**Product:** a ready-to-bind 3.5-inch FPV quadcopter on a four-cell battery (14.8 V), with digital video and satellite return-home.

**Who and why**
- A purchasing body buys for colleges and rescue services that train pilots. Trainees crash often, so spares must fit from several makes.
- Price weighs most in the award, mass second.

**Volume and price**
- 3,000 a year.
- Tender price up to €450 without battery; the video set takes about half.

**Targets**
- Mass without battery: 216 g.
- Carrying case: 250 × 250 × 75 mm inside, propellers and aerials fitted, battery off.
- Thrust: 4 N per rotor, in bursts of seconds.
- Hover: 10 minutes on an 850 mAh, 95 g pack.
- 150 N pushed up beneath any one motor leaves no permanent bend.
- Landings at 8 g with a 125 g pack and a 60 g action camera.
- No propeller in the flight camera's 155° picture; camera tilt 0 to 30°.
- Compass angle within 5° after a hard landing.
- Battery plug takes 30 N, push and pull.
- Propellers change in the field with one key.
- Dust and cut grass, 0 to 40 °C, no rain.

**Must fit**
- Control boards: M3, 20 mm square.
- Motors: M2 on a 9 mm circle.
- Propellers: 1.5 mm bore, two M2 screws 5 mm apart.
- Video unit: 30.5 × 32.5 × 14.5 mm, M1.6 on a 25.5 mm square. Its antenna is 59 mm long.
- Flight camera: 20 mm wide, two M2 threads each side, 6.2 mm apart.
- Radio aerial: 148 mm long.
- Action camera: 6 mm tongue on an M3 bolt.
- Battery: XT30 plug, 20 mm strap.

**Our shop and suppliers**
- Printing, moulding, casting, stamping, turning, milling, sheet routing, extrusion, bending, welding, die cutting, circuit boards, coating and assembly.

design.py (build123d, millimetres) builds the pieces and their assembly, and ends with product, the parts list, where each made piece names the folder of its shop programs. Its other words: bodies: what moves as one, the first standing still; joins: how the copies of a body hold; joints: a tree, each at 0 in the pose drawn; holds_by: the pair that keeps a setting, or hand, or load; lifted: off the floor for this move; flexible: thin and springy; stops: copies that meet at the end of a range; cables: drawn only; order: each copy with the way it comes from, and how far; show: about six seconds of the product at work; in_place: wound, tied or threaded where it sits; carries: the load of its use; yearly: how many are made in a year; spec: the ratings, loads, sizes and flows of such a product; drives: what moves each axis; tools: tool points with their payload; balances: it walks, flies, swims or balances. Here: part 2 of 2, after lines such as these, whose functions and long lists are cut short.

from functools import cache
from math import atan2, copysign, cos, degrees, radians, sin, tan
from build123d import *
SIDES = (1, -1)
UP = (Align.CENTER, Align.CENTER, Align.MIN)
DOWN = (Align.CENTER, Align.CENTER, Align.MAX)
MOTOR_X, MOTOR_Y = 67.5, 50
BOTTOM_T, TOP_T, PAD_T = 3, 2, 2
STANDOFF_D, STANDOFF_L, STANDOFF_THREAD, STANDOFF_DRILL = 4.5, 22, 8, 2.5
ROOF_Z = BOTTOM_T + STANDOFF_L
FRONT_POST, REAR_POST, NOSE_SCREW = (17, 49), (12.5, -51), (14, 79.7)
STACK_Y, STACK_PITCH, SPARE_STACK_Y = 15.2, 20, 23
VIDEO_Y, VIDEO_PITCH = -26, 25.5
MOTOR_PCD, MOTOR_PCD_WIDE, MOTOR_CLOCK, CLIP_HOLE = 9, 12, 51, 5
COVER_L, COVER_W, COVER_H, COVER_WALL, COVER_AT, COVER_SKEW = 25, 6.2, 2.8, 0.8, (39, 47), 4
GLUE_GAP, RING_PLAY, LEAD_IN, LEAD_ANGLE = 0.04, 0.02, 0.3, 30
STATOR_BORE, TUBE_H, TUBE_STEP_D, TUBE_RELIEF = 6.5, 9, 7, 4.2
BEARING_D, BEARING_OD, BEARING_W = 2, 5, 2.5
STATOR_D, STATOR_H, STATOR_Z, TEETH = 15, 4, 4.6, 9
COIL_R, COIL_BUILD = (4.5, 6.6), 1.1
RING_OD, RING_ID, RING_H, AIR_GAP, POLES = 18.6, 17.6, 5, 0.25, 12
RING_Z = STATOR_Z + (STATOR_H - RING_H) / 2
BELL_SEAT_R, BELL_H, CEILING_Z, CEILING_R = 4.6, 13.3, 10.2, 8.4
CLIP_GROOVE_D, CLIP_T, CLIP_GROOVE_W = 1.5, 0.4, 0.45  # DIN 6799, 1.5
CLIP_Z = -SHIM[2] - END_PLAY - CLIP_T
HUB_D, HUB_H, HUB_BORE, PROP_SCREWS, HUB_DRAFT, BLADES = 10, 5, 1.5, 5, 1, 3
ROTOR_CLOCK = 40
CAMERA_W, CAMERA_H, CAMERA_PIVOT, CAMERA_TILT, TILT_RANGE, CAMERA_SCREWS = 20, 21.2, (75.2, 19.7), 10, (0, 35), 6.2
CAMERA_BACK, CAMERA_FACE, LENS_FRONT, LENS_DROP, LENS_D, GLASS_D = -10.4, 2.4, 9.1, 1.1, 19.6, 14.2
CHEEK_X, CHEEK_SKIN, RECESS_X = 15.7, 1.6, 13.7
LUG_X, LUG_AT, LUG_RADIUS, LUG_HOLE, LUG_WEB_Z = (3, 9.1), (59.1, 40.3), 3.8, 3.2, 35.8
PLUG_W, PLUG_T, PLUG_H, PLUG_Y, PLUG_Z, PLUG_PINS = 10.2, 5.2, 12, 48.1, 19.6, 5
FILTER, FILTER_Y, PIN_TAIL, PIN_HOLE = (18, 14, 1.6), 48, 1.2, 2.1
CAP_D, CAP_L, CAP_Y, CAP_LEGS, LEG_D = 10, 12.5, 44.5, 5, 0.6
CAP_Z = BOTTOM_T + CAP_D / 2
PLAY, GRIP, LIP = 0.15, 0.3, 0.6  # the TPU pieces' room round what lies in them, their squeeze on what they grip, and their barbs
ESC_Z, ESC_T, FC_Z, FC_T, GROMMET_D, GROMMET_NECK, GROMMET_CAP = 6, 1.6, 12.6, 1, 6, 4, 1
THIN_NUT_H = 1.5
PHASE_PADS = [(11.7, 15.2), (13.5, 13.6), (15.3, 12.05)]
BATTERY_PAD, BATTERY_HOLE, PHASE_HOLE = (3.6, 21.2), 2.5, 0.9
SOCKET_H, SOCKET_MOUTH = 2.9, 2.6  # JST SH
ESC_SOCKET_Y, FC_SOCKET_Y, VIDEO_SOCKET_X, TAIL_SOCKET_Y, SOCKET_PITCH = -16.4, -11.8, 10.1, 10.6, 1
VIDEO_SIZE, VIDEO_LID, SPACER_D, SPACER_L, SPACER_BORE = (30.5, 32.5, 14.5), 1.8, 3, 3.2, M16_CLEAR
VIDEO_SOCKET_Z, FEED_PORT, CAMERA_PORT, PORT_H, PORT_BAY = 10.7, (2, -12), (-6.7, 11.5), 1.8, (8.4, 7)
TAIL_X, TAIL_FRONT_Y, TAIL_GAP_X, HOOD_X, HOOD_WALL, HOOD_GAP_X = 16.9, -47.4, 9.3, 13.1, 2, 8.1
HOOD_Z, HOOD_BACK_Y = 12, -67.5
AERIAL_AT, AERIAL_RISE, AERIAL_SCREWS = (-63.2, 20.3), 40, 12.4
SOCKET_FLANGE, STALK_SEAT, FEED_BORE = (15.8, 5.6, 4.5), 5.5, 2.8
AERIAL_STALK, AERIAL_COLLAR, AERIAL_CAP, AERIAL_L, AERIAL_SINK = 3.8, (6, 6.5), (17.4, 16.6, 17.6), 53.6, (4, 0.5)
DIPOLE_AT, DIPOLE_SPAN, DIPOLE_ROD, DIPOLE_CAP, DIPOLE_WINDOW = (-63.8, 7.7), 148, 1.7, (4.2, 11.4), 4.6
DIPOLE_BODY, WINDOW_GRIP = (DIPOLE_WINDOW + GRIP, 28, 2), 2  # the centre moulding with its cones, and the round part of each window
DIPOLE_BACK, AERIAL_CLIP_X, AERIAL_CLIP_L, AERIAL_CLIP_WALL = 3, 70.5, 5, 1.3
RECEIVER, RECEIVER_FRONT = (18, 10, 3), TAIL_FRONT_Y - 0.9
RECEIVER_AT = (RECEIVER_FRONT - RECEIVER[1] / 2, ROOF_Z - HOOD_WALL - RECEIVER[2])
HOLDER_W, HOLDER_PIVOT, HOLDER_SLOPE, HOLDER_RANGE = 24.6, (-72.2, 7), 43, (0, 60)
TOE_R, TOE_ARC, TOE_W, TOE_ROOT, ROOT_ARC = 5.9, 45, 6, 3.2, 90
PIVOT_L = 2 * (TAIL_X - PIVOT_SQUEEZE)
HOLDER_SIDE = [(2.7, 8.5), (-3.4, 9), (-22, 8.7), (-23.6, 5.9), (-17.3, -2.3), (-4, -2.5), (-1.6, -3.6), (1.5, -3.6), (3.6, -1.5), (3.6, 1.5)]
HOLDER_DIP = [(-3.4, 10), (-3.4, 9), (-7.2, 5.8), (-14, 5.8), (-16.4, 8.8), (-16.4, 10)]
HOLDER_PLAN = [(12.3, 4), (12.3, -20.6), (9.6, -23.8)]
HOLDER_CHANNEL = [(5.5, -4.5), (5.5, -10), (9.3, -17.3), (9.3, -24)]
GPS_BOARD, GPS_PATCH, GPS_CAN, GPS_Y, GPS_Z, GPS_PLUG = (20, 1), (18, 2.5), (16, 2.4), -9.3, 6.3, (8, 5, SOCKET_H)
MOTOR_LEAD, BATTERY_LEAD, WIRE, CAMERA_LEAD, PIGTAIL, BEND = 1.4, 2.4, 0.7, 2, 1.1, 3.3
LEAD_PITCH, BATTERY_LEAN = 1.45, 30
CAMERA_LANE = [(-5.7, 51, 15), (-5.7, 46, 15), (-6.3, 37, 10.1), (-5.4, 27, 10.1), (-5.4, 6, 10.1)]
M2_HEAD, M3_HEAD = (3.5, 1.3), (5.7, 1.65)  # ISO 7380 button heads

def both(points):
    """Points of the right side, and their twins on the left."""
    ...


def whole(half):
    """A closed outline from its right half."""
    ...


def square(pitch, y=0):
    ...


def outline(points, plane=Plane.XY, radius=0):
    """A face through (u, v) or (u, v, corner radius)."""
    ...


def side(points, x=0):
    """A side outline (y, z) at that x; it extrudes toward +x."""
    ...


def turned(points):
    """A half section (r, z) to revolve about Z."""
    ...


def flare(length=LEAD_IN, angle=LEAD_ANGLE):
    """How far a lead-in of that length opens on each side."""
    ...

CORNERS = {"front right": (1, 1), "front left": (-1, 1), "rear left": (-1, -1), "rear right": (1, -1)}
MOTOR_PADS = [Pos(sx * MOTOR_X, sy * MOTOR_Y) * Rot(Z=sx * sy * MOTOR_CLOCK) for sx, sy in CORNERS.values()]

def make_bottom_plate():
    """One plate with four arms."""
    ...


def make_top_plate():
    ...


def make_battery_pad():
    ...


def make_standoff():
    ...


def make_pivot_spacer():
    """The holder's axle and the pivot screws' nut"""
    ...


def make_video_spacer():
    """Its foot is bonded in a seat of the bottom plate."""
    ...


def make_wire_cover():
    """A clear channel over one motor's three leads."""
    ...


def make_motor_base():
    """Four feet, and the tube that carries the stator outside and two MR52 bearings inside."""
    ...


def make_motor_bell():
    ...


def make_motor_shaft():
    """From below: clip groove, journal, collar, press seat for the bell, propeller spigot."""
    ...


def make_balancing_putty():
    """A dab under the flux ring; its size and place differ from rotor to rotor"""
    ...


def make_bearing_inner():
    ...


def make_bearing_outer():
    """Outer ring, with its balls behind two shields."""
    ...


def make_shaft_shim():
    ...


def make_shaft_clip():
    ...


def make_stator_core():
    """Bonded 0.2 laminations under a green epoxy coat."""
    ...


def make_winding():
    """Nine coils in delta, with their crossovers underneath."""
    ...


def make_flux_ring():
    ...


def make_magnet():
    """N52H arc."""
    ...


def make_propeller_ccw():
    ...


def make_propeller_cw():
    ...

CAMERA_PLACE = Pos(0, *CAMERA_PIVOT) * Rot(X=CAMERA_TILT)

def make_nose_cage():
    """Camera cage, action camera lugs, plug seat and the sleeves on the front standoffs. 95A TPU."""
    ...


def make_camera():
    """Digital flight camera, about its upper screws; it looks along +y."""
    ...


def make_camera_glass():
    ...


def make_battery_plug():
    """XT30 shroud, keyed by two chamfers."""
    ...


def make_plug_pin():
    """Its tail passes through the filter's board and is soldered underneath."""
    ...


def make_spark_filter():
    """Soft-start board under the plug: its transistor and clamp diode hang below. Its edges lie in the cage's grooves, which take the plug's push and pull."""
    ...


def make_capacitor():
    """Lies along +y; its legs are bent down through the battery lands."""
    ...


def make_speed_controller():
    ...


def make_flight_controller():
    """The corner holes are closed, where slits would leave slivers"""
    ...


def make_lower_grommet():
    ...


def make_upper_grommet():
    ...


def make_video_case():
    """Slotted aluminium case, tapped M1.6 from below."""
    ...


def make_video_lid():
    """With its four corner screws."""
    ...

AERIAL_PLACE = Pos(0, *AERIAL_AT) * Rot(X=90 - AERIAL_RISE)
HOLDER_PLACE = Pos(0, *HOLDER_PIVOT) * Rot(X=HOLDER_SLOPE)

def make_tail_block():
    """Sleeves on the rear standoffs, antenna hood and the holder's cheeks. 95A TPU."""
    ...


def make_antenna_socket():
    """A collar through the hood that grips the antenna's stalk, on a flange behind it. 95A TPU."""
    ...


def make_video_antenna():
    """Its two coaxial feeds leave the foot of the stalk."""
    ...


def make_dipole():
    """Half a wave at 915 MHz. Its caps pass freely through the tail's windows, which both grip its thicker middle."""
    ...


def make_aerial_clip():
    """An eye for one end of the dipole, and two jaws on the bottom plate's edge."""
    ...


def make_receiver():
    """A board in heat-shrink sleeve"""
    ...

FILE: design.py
def make_satellite_holder():
    """About its pivot, the module's face up. 95A TPU."""
    size, t = GPS_BOARD
    with BuildPart() as holder:
        extrude(side(HOLDER_SIDE), HOLDER_W / 2, both=True)
        extrude(outline(whole(HOLDER_PLAN)), 12, both=True, mode=Mode.INTERSECT)
        extrude(side(HOLDER_DIP), HOLDER_W / 2, both=True, mode=Mode.SUBTRACT)
        extrude(outline(whole(HOLDER_CHANNEL), Plane.XY.offset(1.2)), -5, mode=Mode.SUBTRACT)
        with Locations((0, GPS_Y, GPS_Z)):
            Box(size + 2 * PLAY, size + 2 * PLAY, 4, align=UP, mode=Mode.SUBTRACT)
            Box(GPS_CAN[0] + 1.5, GPS_CAN[0] + 1.5, GPS_CAN[1] + 0.3, align=DOWN, mode=Mode.SUBTRACT)
        with Locations((0, 0, GPS_Z - GPS_PLUG[2] - PLAY)):
            Box(GPS_PLUG[0] + 1, 10, 8, align=UP, mode=Mode.SUBTRACT)  # room for the plug
        # lips over the module's board, each with a lead-in
        rear, front, top = GPS_Y - size / 2, GPS_Y + size / 2, GPS_Z + t
        extrude(side([(rear + LIP, top), (rear + LIP, top + 1), (rear - 0.8, 9.9), (-22.2, 9.9), (-24.3, 6.9), (-24.3, 5.9), (-23, 5.2), (rear - 0.5, top)]), 4, both=True)
        for x in (-10, 5):
            extrude(side([(front - LIP, top), (front - LIP, top + 0.6), (front + 0.5, 8.6), (front + 0.5, top)], x), 5)
        # toes, which lie level on the tail's ledges; under them the knuckle is relieved
        with Locations(*[Pos(way * (HOLDER_W - TOE_W) / 2) * Rot(X=-HOLDER_SLOPE) * Plane.YZ.location for way in SIDES]):
            Cylinder(TOE_R, TOE_W, TOE_ARC, align=(Align.NONE, Align.NONE, Align.CENTER))
            for r, mode in ((TOE_R, Mode.SUBTRACT), (TOE_ROOT, Mode.ADD)):
                Cylinder(r, TOE_W, ROOT_ARC, rotation=(0, 0, -ROOT_ARC), align=(Align.NONE, Align.NONE, Align.CENTER), mode=mode)
        with Locations(Rot(Y=90)):
            Cylinder((STANDOFF_D - GRIP) / 2, HOLDER_W, mode=Mode.SUBTRACT)  # grips the pivot spacer's knurl
        chamfer(holder.edges().filter_by(GeomType.CIRCLE).group_by(SortBy.RADIUS)[0], LEAD_IN)
    return holder.part


def make_satellite_board():
    """With its shield can underneath."""
    with BuildPart() as board:
        with BuildSketch():
            RectangleRounded(GPS_BOARD[0], GPS_BOARD[0], 1)
        extrude(amount=GPS_BOARD[1])
        with Locations((0, -0.5)):
            Box(GPS_CAN[0], GPS_CAN[0] - 1, GPS_CAN[1], align=DOWN)
    return board.part


def make_satellite_patch():
    with BuildPart() as patch:
        with BuildSketch():
            RectangleRounded(GPS_PATCH[0], GPS_PATCH[0], 1.2)
        extrude(amount=GPS_PATCH[1])
        chamfer(patch.edges().group_by(Axis.Z)[-1], 0.3)
    return patch.part


def make_satellite_plug():
    """Six-way JST SH socket with its plug."""
    with BuildPart() as plug:
        Box(*GPS_PLUG, align=DOWN)
        chamfer(plug.edges().filter_by(Axis.Y), 0.3)
    return plug.part


def screw(d, length, head, height, key, button=True):
    """A socket screw; the shank points to -z."""
    with BuildPart() as part:
        with BuildSketch(Plane.XZ):
            with BuildLine():
                rim, crown = (head / 2, 0.15 * height if button else height - 0.15), (0.21 * head if button else head / 2 - 0.15, height)
                Polyline(crown, (0, height), (0, -length), (0.38 * d, -length), (d / 2, 0.12 * d - length), (d / 2, 0), (head / 2, 0), rim)
                RadiusArc(rim, crown, -0.55 * head) if button else Line(rim, crown)
            make_face()
        revolve(axis=Axis.Z)
        with BuildSketch(Plane.XY.offset(height)):
            RegularPolygon(key / 2, 6, major_radius=False)
        extrude(amount=-0.6 * height, mode=Mode.SUBTRACT)
    return part.part


def make_m3_screw(length):
    return screw(3, length, *M3_HEAD, 2)


def make_m2_screw(length):
    return screw(2, length, *M2_HEAD, 1.25)


def make_video_screw():
    return screw(1.6, 10, 3, 1.6, 1.5, button=False)


def make_thin_nut():
    """Clamps a stack screw to the bottom plate, so that only the boards float"""
    with BuildPart() as nut:
        with BuildSketch():
            RegularPolygon(5.5 / 2, 6, major_radius=False)
        extrude(amount=THIN_NUT_H)
        revolve(turned([(1.5, 0), (2.75, 0), (3.2, 0.3), (3.2, THIN_NUT_H - 0.3), (2.75, THIN_NUT_H), (1.5, THIN_NUT_H)]), Axis.Z, mode=Mode.INTERSECT)
    return nut.part


def make_stack_nut():
    with BuildPart() as nut:
        with BuildSketch():
            RegularPolygon(5.5 / 2, 6, major_radius=False)
        extrude(amount=4)
        revolve(turned([(1.5, 0), (2.75, 0), (3.2, 0.3), (3.2, 2.1), (2.6, 2.4), (2.6, 3.6), (2.2, 4), (1.5, 4)]), Axis.Z, mode=Mode.INTERSECT)
    return nut.part


# Places
# On the ground it sits a little nose down, on the satellite holder's heel and the heads of the two nose screws.
HEEL = min(((HOLDER_PLACE * Pos(0, y, z)).position for y, z in HOLDER_SIDE), key=lambda p: p.Z)
SIT = Rot(X=-degrees(atan2(-M2_HEAD[1] - HEEL.Z, NOSE_SCREW[1] - HEEL.Y)))
DECK = Pos(0, 0, -(SIT * Pos(HEEL)).position.Z) * SIT
FLIP = Rot(X=180)
BASES = [DECK * Pos(0, 0, BOTTOM_T) * pad for pad in MOTOR_PADS]
HANDS = [-sx * sy for sx, sy in CORNERS.values()]  # the propellers turn outward at nose and tail
AXES = [DECK * Pos(sx * MOTOR_X, sy * MOTOR_Y, BOTTOM_T) * Rot(Z=-sx * sy * ROTOR_CLOCK + 90 - 90 * sx) for sx, sy in CORNERS.values()]
BELLS = [place * Rot(Z=90 - 90 * hand) for place, hand in zip(AXES, HANDS)]
BEARING_Z = (0, TUBE_H - BEARING_W)
POSTS = both([FRONT_POST, REAR_POST])
STACK = square(STACK_PITCH, STACK_Y)
VIDEO = square(VIDEO_PITCH, VIDEO_Y)
VIDEO_Z = BOTTOM_T + SPACER_L
CAMERA = DECK * CAMERA_PLACE
AERIAL = DECK * AERIAL_PLACE
HOLDER = DECK * HOLDER_PLACE
GPS = HOLDER * Pos(0, GPS_Y, GPS_Z)
GPS_PLUG_Y = GPS_CAN[0] / 2 - 1 + GPS_PLUG[1] / 2

if __name__ == "__main__":
    standoff, spacer, cover, aerial_clip = make_standoff(), make_video_spacer(), make_wire_cover(), make_aerial_clip()
    base, bell, shaft, shim, clip = make_motor_base(), make_motor_bell(), make_motor_shaft(), make_shaft_shim(), make_shaft_clip()
    putty = make_balancing_putty()
    inner, outer, winding, flux_ring, magnet = make_bearing_inner(), make_bearing_outer(), make_winding(), make_flux_ring(), make_magnet()
    ccw, cw, pin, nut, thin_nut = make_propeller_ccw(), make_propeller_cw(), make_plug_pin(), make_stack_nut(), make_thin_nut()
    lower_grommet, upper_grommet = make_lower_grommet(), make_upper_grommet()
    frame_screw, pivot_screw, stack_screw, video_screw = make_m3_screw(8), make_m3_screw(6), make_m3_screw(20), make_video_screw()
    motor_screw, prop_screw, camera_screw, nose_screw, socket_screw = (make_m2_screw(length) for length in (5, 8, 4, 7, 6))
    assembly = Compound(children=[
        DECK * make_bottom_plate(),  # Bottom plate-1
        DECK * Pos(0, 0, ROOF_Z) * make_top_plate(),  # Top plate-1
        DECK * Pos(0, 0, ROOF_Z + TOP_T) * make_battery_pad(),  # Battery pad-1
        *[DECK * Pos(x, y, BOTTOM_T) * standoff for x, y in POSTS],  # Standoff
        *[DECK * Pos(x, y) * FLIP * frame_screw for x, y in POSTS],  # Frame screw
        *[DECK * Pos(x, y, ROOF_Z + TOP_T) * frame_screw for x, y in POSTS],  # Frame screw
        *[DECK * Pos(sx * COVER_AT[0], sy * COVER_AT[1], BOTTOM_T) * Rot(Z=sx * sy * COVER_SKEW) * cover for sx, sy in CORNERS.values()],  # Wire cover
        *[place * base for place in BASES],  # Motor base
        *[place * Rot(Z=90 * k) * Pos(MOTOR_PCD / 2, 0, -BOTTOM_T) * FLIP * motor_screw for place in BASES for k in range(4)],  # Motor screw
        *[place * Pos(0, 0, z) * outer for place in BASES for z in BEARING_Z],  # Bearing outer ring
        *[place * Pos(0, 0, z) * inner for place in BASES for z in BEARING_Z],  # Bearing inner ring
        *[place * Pos(0, 0, STATOR_Z) * make_stator_core() for place in BASES],  # Stator core
        *[place * Pos(0, 0, STATOR_Z) * winding for place in BASES],  # Stator winding
        *[place * bell for place in BELLS],  # Motor bell
        *[place * Pos(0, 0, RING_Z) * flux_ring for place in BELLS],  # Flux ring
        *[place * Pos(0, 0, RING_Z) * Rot(Z=360 / POLES * k) * magnet for place in BELLS for k in range(POLES)],  # Magnet
        *[place * Pos(0, 0, RING_Z) * putty for place in BELLS],  # Balancing putty
        *[place * shaft for place in BELLS],  # Motor shaft
        *[place * Pos(0, 0, CLIP_Z + CLIP_T) * shim for place in BASES],  # Shaft shim
        *[place * Pos(0, 0, CLIP_Z) * clip for place in BASES],  # Shaft clip
        *[place * Pos(0, 0, BELL_H) * cw for place, hand in zip(AXES, HANDS) if hand < 0],  # Propeller CW
        *[place * Pos(0, 0, BELL_H) * ccw for place, hand in zip(AXES, HANDS) if hand > 0],  # Propeller CCW
        *[place * Pos(0, way * PROP_SCREWS / 2, BELL_H + HUB_H) * prop_screw for place in AXES for way in SIDES],  # Propeller screw
        *[DECK * Pos(x, y) * FLIP * stack_screw for x, y in STACK],  # Stack screw
        *[DECK * Pos(x, y, BOTTOM_T) * thin_nut for x, y in STACK],  # Thin nut
        DECK * Pos(0, STACK_Y, ESC_Z) * make_speed_controller(),  # Speed controller-1
        *[DECK * Pos(x, y, ESC_Z) * lower_grommet for x, y in STACK],  # Lower grommet
        DECK * Pos(0, STACK_Y, FC_Z) * make_flight_controller(),  # Flight controller-1
        *[DECK * Pos(x, y, FC_Z) * upper_grommet for x, y in STACK],  # Upper grommet
        *[DECK * Pos(x, y, FC_Z + FC_T + GROMMET_CAP) * nut for x, y in STACK],  # Stack nut
        DECK * Pos(0, CAP_Y, CAP_Z) * make_capacitor(),  # Capacitor-1
        DECK * Pos(0, FILTER_Y, PLUG_Z) * make_spark_filter(),  # Anti-spark filter-1
        DECK * Pos(0, PLUG_Y, PLUG_Z) * make_battery_plug(),  # Battery plug-1
        *[DECK * Pos(way * PLUG_PINS / 2, PLUG_Y, PLUG_Z) * pin for way in SIDES],  # Plug pin
        *[DECK * Pos(x, y, BOTTOM_T) * spacer for x, y in VIDEO],  # Video spacer
        DECK * Pos(0, VIDEO_Y, VIDEO_Z) * make_video_case(),  # Video transmitter-1
        DECK * Pos(0, VIDEO_Y, VIDEO_Z + VIDEO_SIZE[2] - VIDEO_LID) * make_video_lid(),  # Video transmitter lid-1
        *[DECK * Pos(x, y) * FLIP * video_screw for x, y in VIDEO],  # Video screw
        DECK * make_nose_cage(),  # Nose cage-1
        *[DECK * Pos(x, y) * FLIP * nose_screw for x, y in both([NOSE_SCREW])],  # Nose screw
        CAMERA * make_camera(),  # Camera-1
        CAMERA * Pos(0, LENS_FRONT - 3, -LENS_DROP) * Rot(X=-90) * make_camera_glass(),  # Camera lens-1
        *[CAMERA * Pos(way * (CAMERA_W / 2 + CHEEK_SKIN), 0, z) * Rot(Y=way * 90) * camera_screw for z in (0, -CAMERA_SCREWS) for way in SIDES],  # Camera screw
        DECK * make_tail_block(),  # Tail block-1
        AERIAL * make_antenna_socket(),  # Antenna socket-1
        *[AERIAL * Pos(way * AERIAL_SCREWS / 2, 0, -AERIAL_SINK[1]) * socket_screw for way in SIDES],  # Socket screw
        AERIAL * make_video_antenna(),  # Video antenna-1
        DECK * Pos(0, *RECEIVER_AT) * make_receiver(),  # Receiver-1
        DECK * Pos(0, *DIPOLE_AT) * Rot(Y=90) * make_dipole(),  # Receiver antenna-1
        *[DECK * Pos(way * AERIAL_CLIP_X, 0) * aerial_clip for way in SIDES],  # Aerial clip
        HOLDER * make_satellite_holder(),  # Satellite holder-1
        DECK * Pos(-PIVOT_L / 2, *HOLDER_PIVOT) * Rot(Y=90) * make_pivot_spacer(),  # Pivot spacer-1
        *[DECK * Pos(way * PIVOT_L / 2, *HOLDER_PIVOT) * Rot(Y=way * 90) * pivot_screw for way in SIDES],  # Pivot screw
        GPS * make_satellite_board(),  # Satellite module-1
        GPS * Pos(0, 0, GPS_BOARD[1]) * make_satellite_patch(),  # Satellite patch-1
        GPS * Pos(0, GPS_PLUG_Y, 0) * make_satellite_plug(),  # Satellite plug-1
    ])


def point(place, *offset):
    return list((place * Pos(*offset)).position)


def at(*place):
    return point(DECK, *place)


def way_of(place, *direction):
    return list((place * Pos(*direction)).position - place.position)


ABOVE, BELOW, AHEAD, BEHIND, RIGHT, LEFT = (way_of(DECK, *v) for v in ((0, 0, 1), (0, 0, -1), (0, 1, 0), (0, -1, 0), (1, 0, 0), (-1, 0, 0)))


def copies(name, count, first=1):
    return [f"{name}-{first + k}" for k in range(count)]


def thread(d, pitch, start, end, male=False):
    return {"male": male, "d": d, "pitch": pitch, "from": list(start), "to": list(end)}


LOCKED = "with nylon thread lock patch"  # liquid thread lock would crack the polycarbonate
FORMING = "thread-forming button head screw M2x{}"


def m2(length, pitch=0.4, name="button head socket screw M2x{} " + LOCKED):
    return {"bought": name.format(length), "material": "alloy steel", "finish": STEEL, "threads": [thread(2, pitch, (0, 0, 0), (0, 0, -length), True)]}


# Rails and signals
#   Battery, 4S 14.8 V (16.8 full), 850 mAh, sold apart; 4 A in hover, 48 A for seconds: XT30 plug > anti-spark filter > two 16 AWG leads > speed controller and capacitor.
#   Motors, 12 A peak each: four bridges of six 30 V transistors on the speed controller > three 24 AWG leads each. They brake electrically and need no encoder.
#   Battery rail, 1 A: speed controller > seven wires (with four DShot lines and the current signal) > flight controller > six wires > video transmitter > camera lead.
#   10 V, 50 mA: regulator on the speed controller > four gate drivers > 10 ohms to each gate.
#   Radio: transmitter > two coaxial feeds > video antenna; receiver > one coaxial lead > dipole.
#   5 V, 0.5 A: step-down converter on the flight controller > receiver (four wires) and satellite module with compass (six wires).
#   3.3 V: one regulator on each board > processors, gyro, barometer and log memory.
#   There is no fuse, since a cut in flight is a crash: the flight controller reads the pack's voltage and current and warns the pilot.
#   There is no stop button: the radio's arming switch or a lost link cuts the drives, and pulling the XT30 isolates them.
def cable(d, colour, *corners, start=None):
    """A lead through corners on the frame, each rounded to its bend radius. start is (body, its place, point, direction) for an end that moves."""
    corners, through = [Vector(*at(*corner)) for corner in corners], []
    legs = [(b - a).normalized() for a, b in zip(corners, corners[1:])]
    for corner, before, after in zip(corners[1:], legs, legs[1:]):
        reach = BEND * d * tan(radians(before.get_angle(after)) / 2)
        through += [(corner - before * reach, before), (corner + after * reach, after)] if reach > 0.1 else []
    through = [["frame", list(place), list(way)] for place, way in [(corners[0], legs[0]), *through, (corners[-1], legs[-1])]]
    if start:
        body, place, end, way = start
        through.insert(0, [body, point(place, *end), way_of(place, *way)])
    return {"d": d, "finish": f"{colour} plastic", "through": through}


def motor_lead(sx, sy, k):
    """From a coil, along the arm under its cover, to land k. The rear ones pass under the video transmitter."""
    across, low, high = (1 - k) * LEAD_PITCH, BOTTOM_T + LEAD_PITCH / 2, ESC_Z + ESC_T + MOTOR_LEAD / 2
    x, y = PHASE_PADS[k][0], STACK_Y + sy * PHASE_PADS[k][1]
    arm = [(along, sy * (COVER_AT[1] + (along - COVER_AT[0]) * tan(radians(COVER_SKEW)) + across), z)
           for along, z in ((MOTOR_X - COIL_R[1] + 0.4, BOTTOM_T + STATOR_Z - COIL_BUILD - 0.5), (MOTOR_X - 12, low), (24 if sy > 0 else 20, low))]
    if sy > 0:
        hull = [(x + 2.9, y + 7.9, low), (x + 1.25, y + 3.4, high)]
    else:
        lane = VIDEO_PITCH / 2 - SPACER_D + (k - 2) * LEAD_PITCH
        hull = [(lane, -44 - across, low), (lane, -12, low), (x - 0.8, y - 8.4, low), (x, y - 3.6, high)]
    return cable(MOTOR_LEAD, "black", *[(sx * x, y, z) for x, y, z in arm + hull + [(x, y, high)]])


def ways(count):
    """The pins of a JST SH socket, from its middle."""
    return [(k - (count - 1) / 2) * SOCKET_PITCH for k in range(count)]


ESC_TOP, FC_TOP, VIDEO_FRONT, VIDEO_REAR = ESC_Z + ESC_T, FC_Z + FC_T, VIDEO_Y + VIDEO_SIZE[1] / 2, VIDEO_Y - VIDEO_SIZE[1] / 2
LOOP_Y, DROP_Y, OVER_Z, UNDER_Z = VIDEO_FRONT + 1.5, (VIDEO_REAR + TAIL_FRONT_Y) / 2, ROOF_Z - 2.5, HOOD_Z - 0.9
SLACK_Y, SLACK_Z, SLACK_IN = (-59.5, -54.5), 6, 1.3
LAND_Z, PORT_Z, RISE_Y = PLUG_Z + BATTERY_LEAD / 2, VIDEO_Z + VIDEO_SIZE[2] - 0.3, (-3.4, -6.6)
TAIL_PINS = [(x, STACK_Y + TAIL_SOCKET_Y) for x in ways(10)]
CABLES = [
    *[motor_lead(sx, sy, k) for sx, sy in CORNERS.values() for k in range(3)],
    # filter to speed controller, in a bow: the board floats on its grommets, and the plug draws back out of the cage without unsoldering
    *[cable(BATTERY_LEAD, colour, (x, PLUG_Y - PLUG_T / 2 - 0.5, LAND_Z), (x, STACK_Y + y - flare(LAND_Z - ESC_TOP, BATTERY_LEAN), LAND_Z), (x, STACK_Y + y, ESC_TOP))
      for (x, y), colour in zip(both([BATTERY_PAD]), ("black", "red"))],
    # speed controller to flight controller
    *[cable(WIRE, colour, (x, STACK_Y + ESC_SOCKET_Y - SOCKET_MOUTH, ESC_TOP + SOCKET_H / 2), (x, LOOP_Y, ESC_TOP + SOCKET_H / 2),
            (x, LOOP_Y, FC_TOP + SOCKET_H / 2), (x, STACK_Y + FC_SOCKET_Y - SOCKET_MOUTH, FC_TOP + SOCKET_H / 2))
      for x, colour in zip(ways(8), ("red", "black", None, "white", "white", "white", "white", "yellow")) if colour],
    # flight controller to video transmitter
    *[cable(WIRE, colour, (VIDEO_SOCKET_X, STACK_Y - x, FC_TOP + SOCKET_H), (VIDEO_SOCKET_X, STACK_Y - x, OVER_Z - 1.2), (x, 3, OVER_Z - 1.2),
            (x, VIDEO_FRONT + 5, VIDEO_Z + VIDEO_SOCKET_Z), (x, VIDEO_FRONT - 1, VIDEO_Z + VIDEO_SOCKET_Z))
      for x, colour in zip(ways(6), ("red", "black", "white", "grey", "brown", "yellow"))],
    # satellite module to flight controller: over the dipole, through a loop of slack for the holder's swing, over the video transmitter and under the battery strap
    *[cable(WIRE, colour, (0.4 * x + 0.6 * lane, HOOD_BACK_Y - 2, HOOD_Z + 0.6), (lane, HOOD_BACK_Y + 0.3, UNDER_Z), (lane, SLACK_Y[0], UNDER_Z),
            (loop, SLACK_Y[1], SLACK_Z), (loop, DROP_Y, SLACK_Z), (loop, DROP_Y, OVER_Z), (pin[0], VIDEO_FRONT, OVER_Z), (*pin, OVER_Z), (*pin, FC_TOP + SOCKET_H),
            start=("satellite holder", GPS, (x, GPS_PLUG_Y + GPS_PLUG[1] / 2, -SOCKET_H / 2), (0, 1, 0)))
      for x, lane, pin, colour in zip(ways(6), (-4.9, -4.1, -3.3, 3.3, 4.1, 4.9), TAIL_PINS, ("white", "yellow", "red", "black", "blue", "green"))
      for loop in [lane - copysign(SLACK_IN, lane)]],
    # receiver to flight controller
    *[cable(WIRE, colour, (x + 3, RECEIVER_FRONT, RECEIVER_AT[1] + RECEIVER[2] / 2), (x + 3, DROP_Y, RECEIVER_AT[1] + RECEIVER[2] / 2), (x + 3, VIDEO_REAR + 3, OVER_Z),
            (x, VIDEO_FRONT, OVER_Z), (x, y, OVER_Z), (x, y, FC_TOP + SOCKET_H))
      for (x, y), colour in zip(TAIL_PINS[6:], ("red", "black", "white", "yellow"))],
    # coaxial leads: the camera's between the two boards and up on to the transmitter, the video antenna's two with a dip of slack under the hood, the dipole's
    cable(CAMERA_LEAD, "grey", *CAMERA_LANE, (CAMERA_PORT[0], RISE_Y[0], CAMERA_LANE[-1][2]), (CAMERA_PORT[0], RISE_Y[1], PORT_Z), (CAMERA_PORT[0], VIDEO_Y + CAMERA_PORT[1], PORT_Z),
          start=("camera", CAMERA, (0, CAMERA_BACK, -LENS_DROP), (0, -1, 0))),
    *[cable(PIGTAIL, "black", *[point(AERIAL_PLACE, x, 0, -STALK_SEAT - deep) for deep in (0, 9)], (x, DROP_Y, UNDER_Z), (x, DROP_Y, PORT_Z),
            (way * FEED_PORT[0], VIDEO_Y + FEED_PORT[1], PORT_Z)) for way in SIDES for x in [way * (PIGTAIL + 0.1) / 2]],
    cable(PIGTAIL, "black", (5, DIPOLE_AT[0] + DIPOLE_BODY[0] / 2, DIPOLE_AT[1]), (6.8, RECEIVER_AT[0], DIPOLE_AT[1]), (6.8, *RECEIVER_AT)),
]

PROPELLERS = ["Propeller CW-1", "Propeller CCW-1", "Propeller CW-2", "Propeller CCW-2"]
MOTOR_STEPS, ROTORS = [], {}

for n, (corner, place) in enumerate(zip(CORNERS, BASES), 1):
    outers, inners, magnets = copies("Bearing outer ring", 2, 2 * n - 1), copies("Bearing inner ring", 2, 2 * n - 1), copies("Magnet", POLES, POLES * (n - 1) + 1)
    ROTORS[f"{corner} rotor"] = [f"Motor bell-{n}", f"Flux ring-{n}", f"Balancing putty-{n}", f"Motor shaft-{n}", f"Shaft shim-{n}", f"Shaft clip-{n}", PROPELLERS[n - 1], *inners, *magnets, *copies("Propeller screw", 2, 2 * n - 1)]
    MOTOR_STEPS += [
        {"group": f"bell {n}", "steps": [
            {"put": [f"Motor bell-{n}"]},
            {"put": [f"Motor shaft-{n}"], "from": BELOW, "travel": 20},
            {"put": [f"Flux ring-{n}", *magnets], "from": BELOW, "travel": 14},
            # Each rotor is spun on a balancer and trimmed to G6.3, 0.01 g mm.
            {"put": [f"Balancing putty-{n}"], "in_place": "poured"}]},
        {"group": f"motor {n}", "steps": [
            {"put": [f"Motor base-{n}"]},
            {"put": [outers[0], inners[0]], "from": BELOW, "travel": 6},
            {"put": [outers[1], inners[1]], "from": ABOVE, "travel": 6},
            {"put": [f"Stator core-{n}", f"Stator winding-{n}"], "from": ABOVE, "travel": 10},
            {"put": [f"@bell {n}"], "from": ABOVE, "travel": 15},
            {"put": [f"Shaft shim-{n}"], "from": BELOW, "travel": 4},
            {"put": [f"Shaft clip-{n}"], "from": way_of(place, -1, 0, 0), "travel": 10}]},
        {"put": [f"@motor {n}"], "from": ABOVE, "travel": 10},
        {"put": copies("Motor screw", 4, 4 * n - 3), "from": BELOW, "travel": 8}]

CARBON, TPU, STEEL = "#3b3b3b plastic", "#353535 plastic", "#7a7a7a steel"
STATOR = {"bought": "wound stator 1504 for a brushless outrunner motor, 9 teeth, 3100 KV, 16.8 V 12 A"}
ROTOR_RING = {"bought": "magnet rotor ring 1504 for a brushless outrunner motor, 12 poles"}
BEARING = {"bought": "ball bearing MR52ZZ 2x5x2.5", "material": "bearing steel 100Cr6", "finish": "steel"}
TRANSMITTER = {"bought": "digital video transmitter O3, 7.4 to 26.4 V 12 W", "material": "aluminium"}
FLIGHT_CAMERA = {"bought": "digital flight camera O3, 155 degrees, fed by its coaxial lead"}
SATELLITE = {"bought": "satellite receiver module M10 with compass, 5 V 50 mA"}
PLUG = {"bought": "XT30 male plug for boards, through-hole, 30 A, 60 A peak"}
ROTOR_SPEED, THRUST = 6 * 32000, 4  # degrees a second and newtons at full throttle, on 12 A; 3.1 mN m an ampere

product = {
    "name": "3.5-inch H-frame FPV quadcopter",
    "yearly": 3000,
    "pieces": {
        "Bottom plate": {"folder": "bottom_plate", "material": "aluminium 7075-T6", "finish": "#3b3b3b anodised"},
        "Top plate": {"folder": "top_plate", "material": "phenolic laminate", "finish": CARBON},
        "Battery pad": {"folder": "battery_pad", "material": "rubber EPDM", "finish": TPU},
        "Standoff": {"folder": "standoff", "material": "aluminium 6061-T6", "finish": "grey anodised"},
        "Pivot spacer": {"folder": "pivot_spacer", "material": "aluminium 6061-T6", "finish": "grey anodised"},
        "Video spacer": {"folder": "video_spacer", "material": "brass C360", "finish": "brass"},
        "Wire cover": {"folder": "wire_cover", "material": "PC", "finish": "clear"},
        "Nose cage": {"folder": "nose_cage", "material": "TPU", "finish": TPU},
        "Tail block": {"folder": "tail_block", "material": "TPU", "finish": TPU},
        "Satellite holder": {"folder": "satellite_holder", "material": "TPU", "finish": TPU},
        "Antenna socket": {"folder": "antenna_socket", "material": "TPU", "finish": TPU},
        "Aerial clip": {"folder": "aerial_clip", "material": "TPU", "finish": TPU},
        "Motor base": {"folder": "motor_base", "material": "aluminium 7075-T6", "finish": "black anodised"},
        "Motor bell": {"folder": "motor_bell", "material": "aluminium 7075-T6", "finish": "#4c4c4c anodised"},
        "Motor shaft": {"folder": "motor_shaft", "material": "stainless steel 420", "finish": "stainless steel"},
        "Propeller CW": {"folder": "propeller_cw", "material": "PC", "finish": "clear"},
        "Propeller CCW": {"folder": "propeller_ccw", "material": "PC", "finish": "clear"},
        "Speed controller": {"folder": "speed_controller", "material": "FR4", "finish": "green plastic"},
        "Flight controller": {"folder": "flight_controller", "material": "FR4", "finish": "green plastic"},
        "Stator core": {**STATOR, "material": "electrical steel", "finish": "#2f5a2c paint", "grams": 2.6},
        "Stator winding": {**STATOR, "material": "copper", "finish": "copper", "grams": 2.2},
        "Flux ring": {**ROTOR_RING, "material": "steel", "finish": "blackened steel", "grams": 1.1},
        "Magnet": {**ROTOR_RING, "material": "neodymium", "finish": "nickel", "grams": 0.14},
        "Balancing putty": {"bought": "two-part rotor balancing putty", "material": "epoxy", "finish": "#30405c plastic", "grams": 0.003},
        "Bearing outer ring": {**BEARING, "grams": 0.14},
        "Bearing inner ring": {**BEARING, "grams": 0.06},
        "Shaft shim": {"bought": "shim washer 2 x 3 x 0.2", "material": "brass", "finish": "brass"},
        "Shaft clip": {"bought": "DIN6799 1.5", "flexible": True},
        "Lower grommet": {"bought": "stack grommet M3, for a 1.6 board", "material": "silicone", "finish": "black rubber"},
        "Upper grommet": {"bought": "stack grommet M3, for a 1.0 board", "material": "silicone", "finish": "black rubber"},
        "Capacitor": {"bought": "low-ESR electrolytic capacitor 470 uF 25 V, 10 x 12.5", "material": "aluminium", "finish": "black plastic", "grams": 1.6},
        "Anti-spark filter": {"bought": "anti-spark filter module, 25 V 60 A", "material": "FR4", "finish": "black plastic", "grams": 1.8},
        "Battery plug": {**PLUG, "material": "PA6", "finish": "#2c2c2c plastic", "grams": 0.4},
        "Plug pin": {**PLUG, "material": "brass", "finish": "brass", "grams": 0.35},
        "Video transmitter": {**TRANSMITTER, "finish": "#8a8a8a paint", "grams": 24.5, "threads": [thread(1.6, 0.35, (x, y, 0), (x, y, 5)) for x, y in square(VIDEO_PITCH)]},
        "Video transmitter lid": {**TRANSMITTER, "finish": "black anodised", "grams": 3.6},
        "Camera": {**FLIGHT_CAMERA, "material": "aluminium", "finish": "#2a2a2a paint", "grams": 7.6,
                   "threads": [thread(2, 0.4, (way * CAMERA_W / 2, 0, z), (way * (CAMERA_W / 2 - 3), 0, z)) for way in SIDES for z in (0, -CAMERA_SCREWS)]},
        "Camera lens": {**FLIGHT_CAMERA, "material": "glass", "finish": "#2b2c2f plastic", "grams": 0.7},
        "Video antenna": {"bought": "video antenna O3, 2.4 and 5.8 GHz, with two coaxial feeds and U.FL plugs", "material": "PC", "finish": "#333333 plastic", "grams": 3},
        "Receiver": {"bought": "ELRS radio receiver 868/915 MHz, 5 V 100 mA", "material": "FR4", "finish": "black plastic", "grams": 1},
        "Receiver antenna": {"bought": "sleeved T dipole antenna 868/915 MHz, flexible, with coaxial lead and U.FL plug", "material": "TPU", "finish": "#333333 plastic", "grams": 2.2},
        "Satellite module": {**SATELLITE, "material": "FR4", "finish": "#8a7326 plastic", "grams": 2},
        "Satellite patch": {**SATELLITE, "material": "ceramic", "finish": "#3a3a3a paint", "grams": 3.8},
        "Satellite plug": {**SATELLITE, "material": "PA6", "finish": "white plastic", "grams": 0.2},
        "Frame screw": {"bought": f"ISO7380 M3x8 {LOCKED}", "finish": STEEL},
        "Pivot screw": {"bought": f"ISO7380 M3x6 {LOCKED}", "finish": STEEL},
        "Stack screw": {"bought": "ISO7380 M3x20", "finish": STEEL},
        "Thin nut": {"bought": "ISO4035 M3", "finish": "blackened steel"},
        "Stack nut": {"bought": "ISO10511 M3"},
        "Video screw": {"bought": f"ISO4762 M1.6x10 {LOCKED}", "finish": STEEL},
        "Motor screw": m2(5),
        "Propeller screw": m2(8),
        "Camera screw": m2(4),
        "Socket screw": m2(6, -0.6, FORMING),
        "Nose screw": m2(7, -0.6, FORMING),
    },
    "bodies": {
        "frame": ["Bottom plate-1"],
        **ROTORS,
        "camera": ["Camera-1", "Camera lens-1", *copies("Camera screw", 4)],
        "satellite holder": ["Satellite holder-1", "Satellite module-1", "Satellite patch-1", "Satellite plug-1", "Pivot spacer-1", *copies("Pivot screw", 2)],
    },
    "joins": [
        *[join for n in range(1, 5) for join in (
            [f"Stator core-{n}", f"Motor base-{n}", "glue"], [f"Flux ring-{n}", f"Motor bell-{n}", "glue"],
            [f"Balancing putty-{n}", f"Flux ring-{n}", "glue"], [f"Video spacer-{n}", "Bottom plate-1", "glue"],
            [f"Motor shaft-{n}", f"Motor bell-{n}", "press"], [f"Shaft clip-{n}", f"Motor shaft-{n}", "snap"],
            [f"Bearing outer ring-{2 * n - 1}", f"Motor base-{n}", "glue"], [f"Bearing outer ring-{2 * n}", f"Motor base-{n}", "glue"],  # retaining compound
            [f"Wire cover-{n}", "Bottom plate-1", "glue"])],  # adhesive tape
        *[[magnet, f"Flux ring-{k // POLES + 1}", "glue"] for k, magnet in enumerate(copies("Magnet", 4 * POLES))],
        ["Battery pad-1", "Top plate-1", "glue"],  # its own adhesive back
        ["Capacitor-1", "Speed controller-1", "solder"],
        *[[pin, "Anti-spark filter-1", "solder"] for pin in copies("Plug pin", 2)],
        ["Receiver antenna-1", "Tail block-1", "press"],
        *[join for clip in copies("Aerial clip", 2) for join in (["Receiver antenna-1", clip, "press"], [clip, "Bottom plate-1", "glue"])],
        ["Video antenna-1", "Antenna socket-1", "press"],
        ["Pivot spacer-1", "Satellite holder-1", "press"],
        ["Receiver-1", "Tail block-1", "snap"],
        ["Satellite module-1", "Satellite holder-1", "snap"],
    ],
    "joints": [
        *[{"name": name, "type": "hinge", "on": "frame", "moves": name, "at": point(place, 0, 0, TUBE_H / 2), "axis": ABOVE} for name, place in zip(ROTORS, BASES)],
        {"name": "camera tilt", "type": "hinge", "on": "frame", "moves": "camera", "at": at(0, *CAMERA_PIVOT), "axis": RIGHT,
         "range": [end - CAMERA_TILT for end in TILT_RANGE], "holds_by": ["Camera screw-1", "Nose cage-1"]},
        # In flight and in landings the holder's toes bear on the tail's ledges, which fixes the compass's angle; it folds down to reach its plug and the dipole.
        # The pivot screws seat on the spacer's ends, and there squeeze each cheek against the holder by PIVOT_SQUEEZE.
        {"name": "satellite tilt", "type": "hinge", "on": "frame", "moves": "satellite holder", "at": at(0, *HOLDER_PIVOT), "axis": RIGHT,
         "range": list(HOLDER_RANGE), "holds_by": ["Satellite holder-1", "Tail block-1"], "lifted": True},
    ],
    # All four stops are TPU, and give a little under a hard push.
    "stops": [*[{"joint": "camera tilt", "at": end - CAMERA_TILT, "between": ["Camera screw-3", "Nose cage-1"]} for end in TILT_RANGE],
              *[{"joint": "satellite tilt", "at": end, "between": ["Satellite holder-1", "Tail block-1"]} for end in HOLDER_RANGE]],
    "drives": [{"joint": name, "by": [f"Stator core-{n}", f"Flux ring-{n}"], "rated": 0.025, "peak": 0.037, "speed": ROTOR_SPEED, "brake": False} for n, name in enumerate(ROTORS, 1)],
    "tools": [{"on": "Nose cage-1", "at": at(0, *LUG_AT), "payload_kg": 0.06}],
    "carries": [{"on": ["Battery pad-1"], "newtons": 10}],  # a 125 g pack in a landing at 8 g
    "balances": True,
    "cables": CABLES,
    "order": [
        {"put": ["Bottom plate-1"]},
        *MOTOR_STEPS,
        {"put": copies("Frame screw", 4), "from": BELOW, "travel": 10},
        {"put": copies("Standoff", 4), "from": ABOVE, "travel": 8},
        {"put": copies("Stack screw", 4), "from": BELOW, "travel": 22},
        {"put": copies("Thin nut", 4), "from": ABOVE, "travel": 20},
        {"put": copies("Video spacer", 4), "from": ABOVE, "travel": 10},
        # The plug and the speed controller are joined by the battery leads on the bench; the plug lies back on them until the cage is down.
        {"group": "plug", "steps": [
            {"put": ["Anti-spark filter-1"]},
            {"put": ["Battery plug-1", *copies("Plug pin", 2)], "from": ABOVE, "travel": 5}]},
        {"group": "speed controller", "steps": [
            {"put": ["Speed controller-1"]},
            {"put": copies("Lower grommet", 4), "from": BELOW, "travel": 8},
            {"put": ["Capacitor-1"], "from": ABOVE, "travel": 10}]},
        {"put": ["@speed controller"], "from": ABOVE, "travel": 26},
        {"put": ["Video transmitter-1", "Video transmitter lid-1"], "from": ABOVE, "travel": 22},
        {"put": copies("Video screw", 4), "from": BELOW, "travel": 12},
        {"group": "nose", "steps": [
            {"put": ["Nose cage-1"]},
            {"put": ["Camera-1", "Camera lens-1"], "from": way_of(CAMERA, 0, 1, 0), "travel": 28},
            {"put": ["Camera screw-1", "Camera screw-3"], "from": RIGHT, "travel": 12},
            {"put": ["Camera screw-2", "Camera screw-4"], "from": LEFT, "travel": 12}]},
        {"put": ["@nose"], "from": ABOVE, "travel": 26},
        {"put": copies("Nose screw", 2), "from": BELOW, "travel": 10},
        {"put": ["@plug"], "from": BEHIND, "travel": 10},
        # The camera's lead is laid over the open speed controller and plugged into the transmitter; then the stack is closed.
        {"group": "flight controller", "steps": [
            {"put": ["Flight controller-1"]},
            {"put": copies("Upper grommet", 4), "from": BELOW, "travel": 6}]},
        {"put": ["@flight controller"], "from": ABOVE, "travel": 16},
        {"put": copies("Stack nut", 4), "from": ABOVE, "travel": 10},
        {"group": "satellite", "steps": [
            {"put": ["Satellite holder-1"]},
            {"put": ["Satellite module-1", "Satellite patch-1", "Satellite plug-1"], "from": way_of(HOLDER, 0, 0, 1), "travel": 10}]},
        {"group": "tail", "steps": [
            {"put": ["Tail block-1"]},
            {"put": ["Antenna socket-1"], "from": way_of(AERIAL, 0, 0, -1), "travel": 28},
            {"put": copies("Socket screw", 2), "from": way_of(AERIAL, 0, 0, 1), "travel": 8},
            {"put": ["Video antenna-1"], "from": way_of(AERIAL, 0, 0, 1), "travel": 14},
            # The dipole's flexible arms are threaded out through the windows from inside, so that its lead stays between the cheeks.
            {"put": ["Receiver antenna-1"], "in_place": "threaded"},
            {"put": ["Receiver-1"], "from": AHEAD, "travel": 14},
            {"put": ["@satellite"], "from": BEHIND, "travel": 14},
            {"put": ["Pivot spacer-1"], "from": RIGHT, "travel": 36},
            {"put": ["Pivot screw-1"], "from": RIGHT, "travel": 10},
            {"put": ["Pivot screw-2"], "from": LEFT, "travel": 10}]},
        # The tail's leads hang free as it comes down, and are then plugged into the transmitter and the flight controller from above.
        {"put": ["@tail"], "from": ABOVE, "travel": 35},
        # Each clip slides over the dipole's end and along the plate's edge at once.
        {"put": ["Aerial clip-1"], "from": RIGHT, "travel": 12},
        {"put": ["Aerial clip-2"], "from": LEFT, "travel": 12},
        {"put": copies("Wire cover", 4), "from": ABOVE, "travel": 10},
        {"put": ["Top plate-1"], "from": ABOVE, "travel": 22},
        {"put": copies("Frame screw", 4, 5), "from": ABOVE, "travel": 10},
        {"put": ["Battery pad-1"], "from": ABOVE, "travel": 10},
        {"put": PROPELLERS, "from": ABOVE, "travel": 10},
        {"put": copies("Propeller screw", 8), "from": ABOVE, "travel": 10},
    ],
    "show": [
        {"move": {"camera tilt": 20}, "seconds": 1.2},
        {"move": {name: hand * 360 for name, hand in zip(ROTORS, HANDS)}, "seconds": 1.2},
        {"move": {name: hand * 3600 for name, hand in zip(ROTORS, HANDS)}, "seconds": 3, "steady": True},
        {"move": {"camera tilt": 0, **{name: hand * 3960 for name, hand in zip(ROTORS, HANDS)}}, "seconds": 1.2},
    ],
    "spec": {"grams": 216, "volts": 14.8, "mates": [["Bottom plate-1", f"holes {STACK_PITCH}"], ["Bottom plate-1", f"holes {VIDEO_PITCH}"], ["Motor base-1", f"PCD {MOTOR_PCD}"]],
             "loads": [*[{"on": bell, "newtons": THRUST, "way": ABOVE} for bell in copies("Motor bell", 4)], *[{"on": "Battery plug-1", "newtons": 30, "way": way} for way in (BELOW, ABOVE)]]},
}
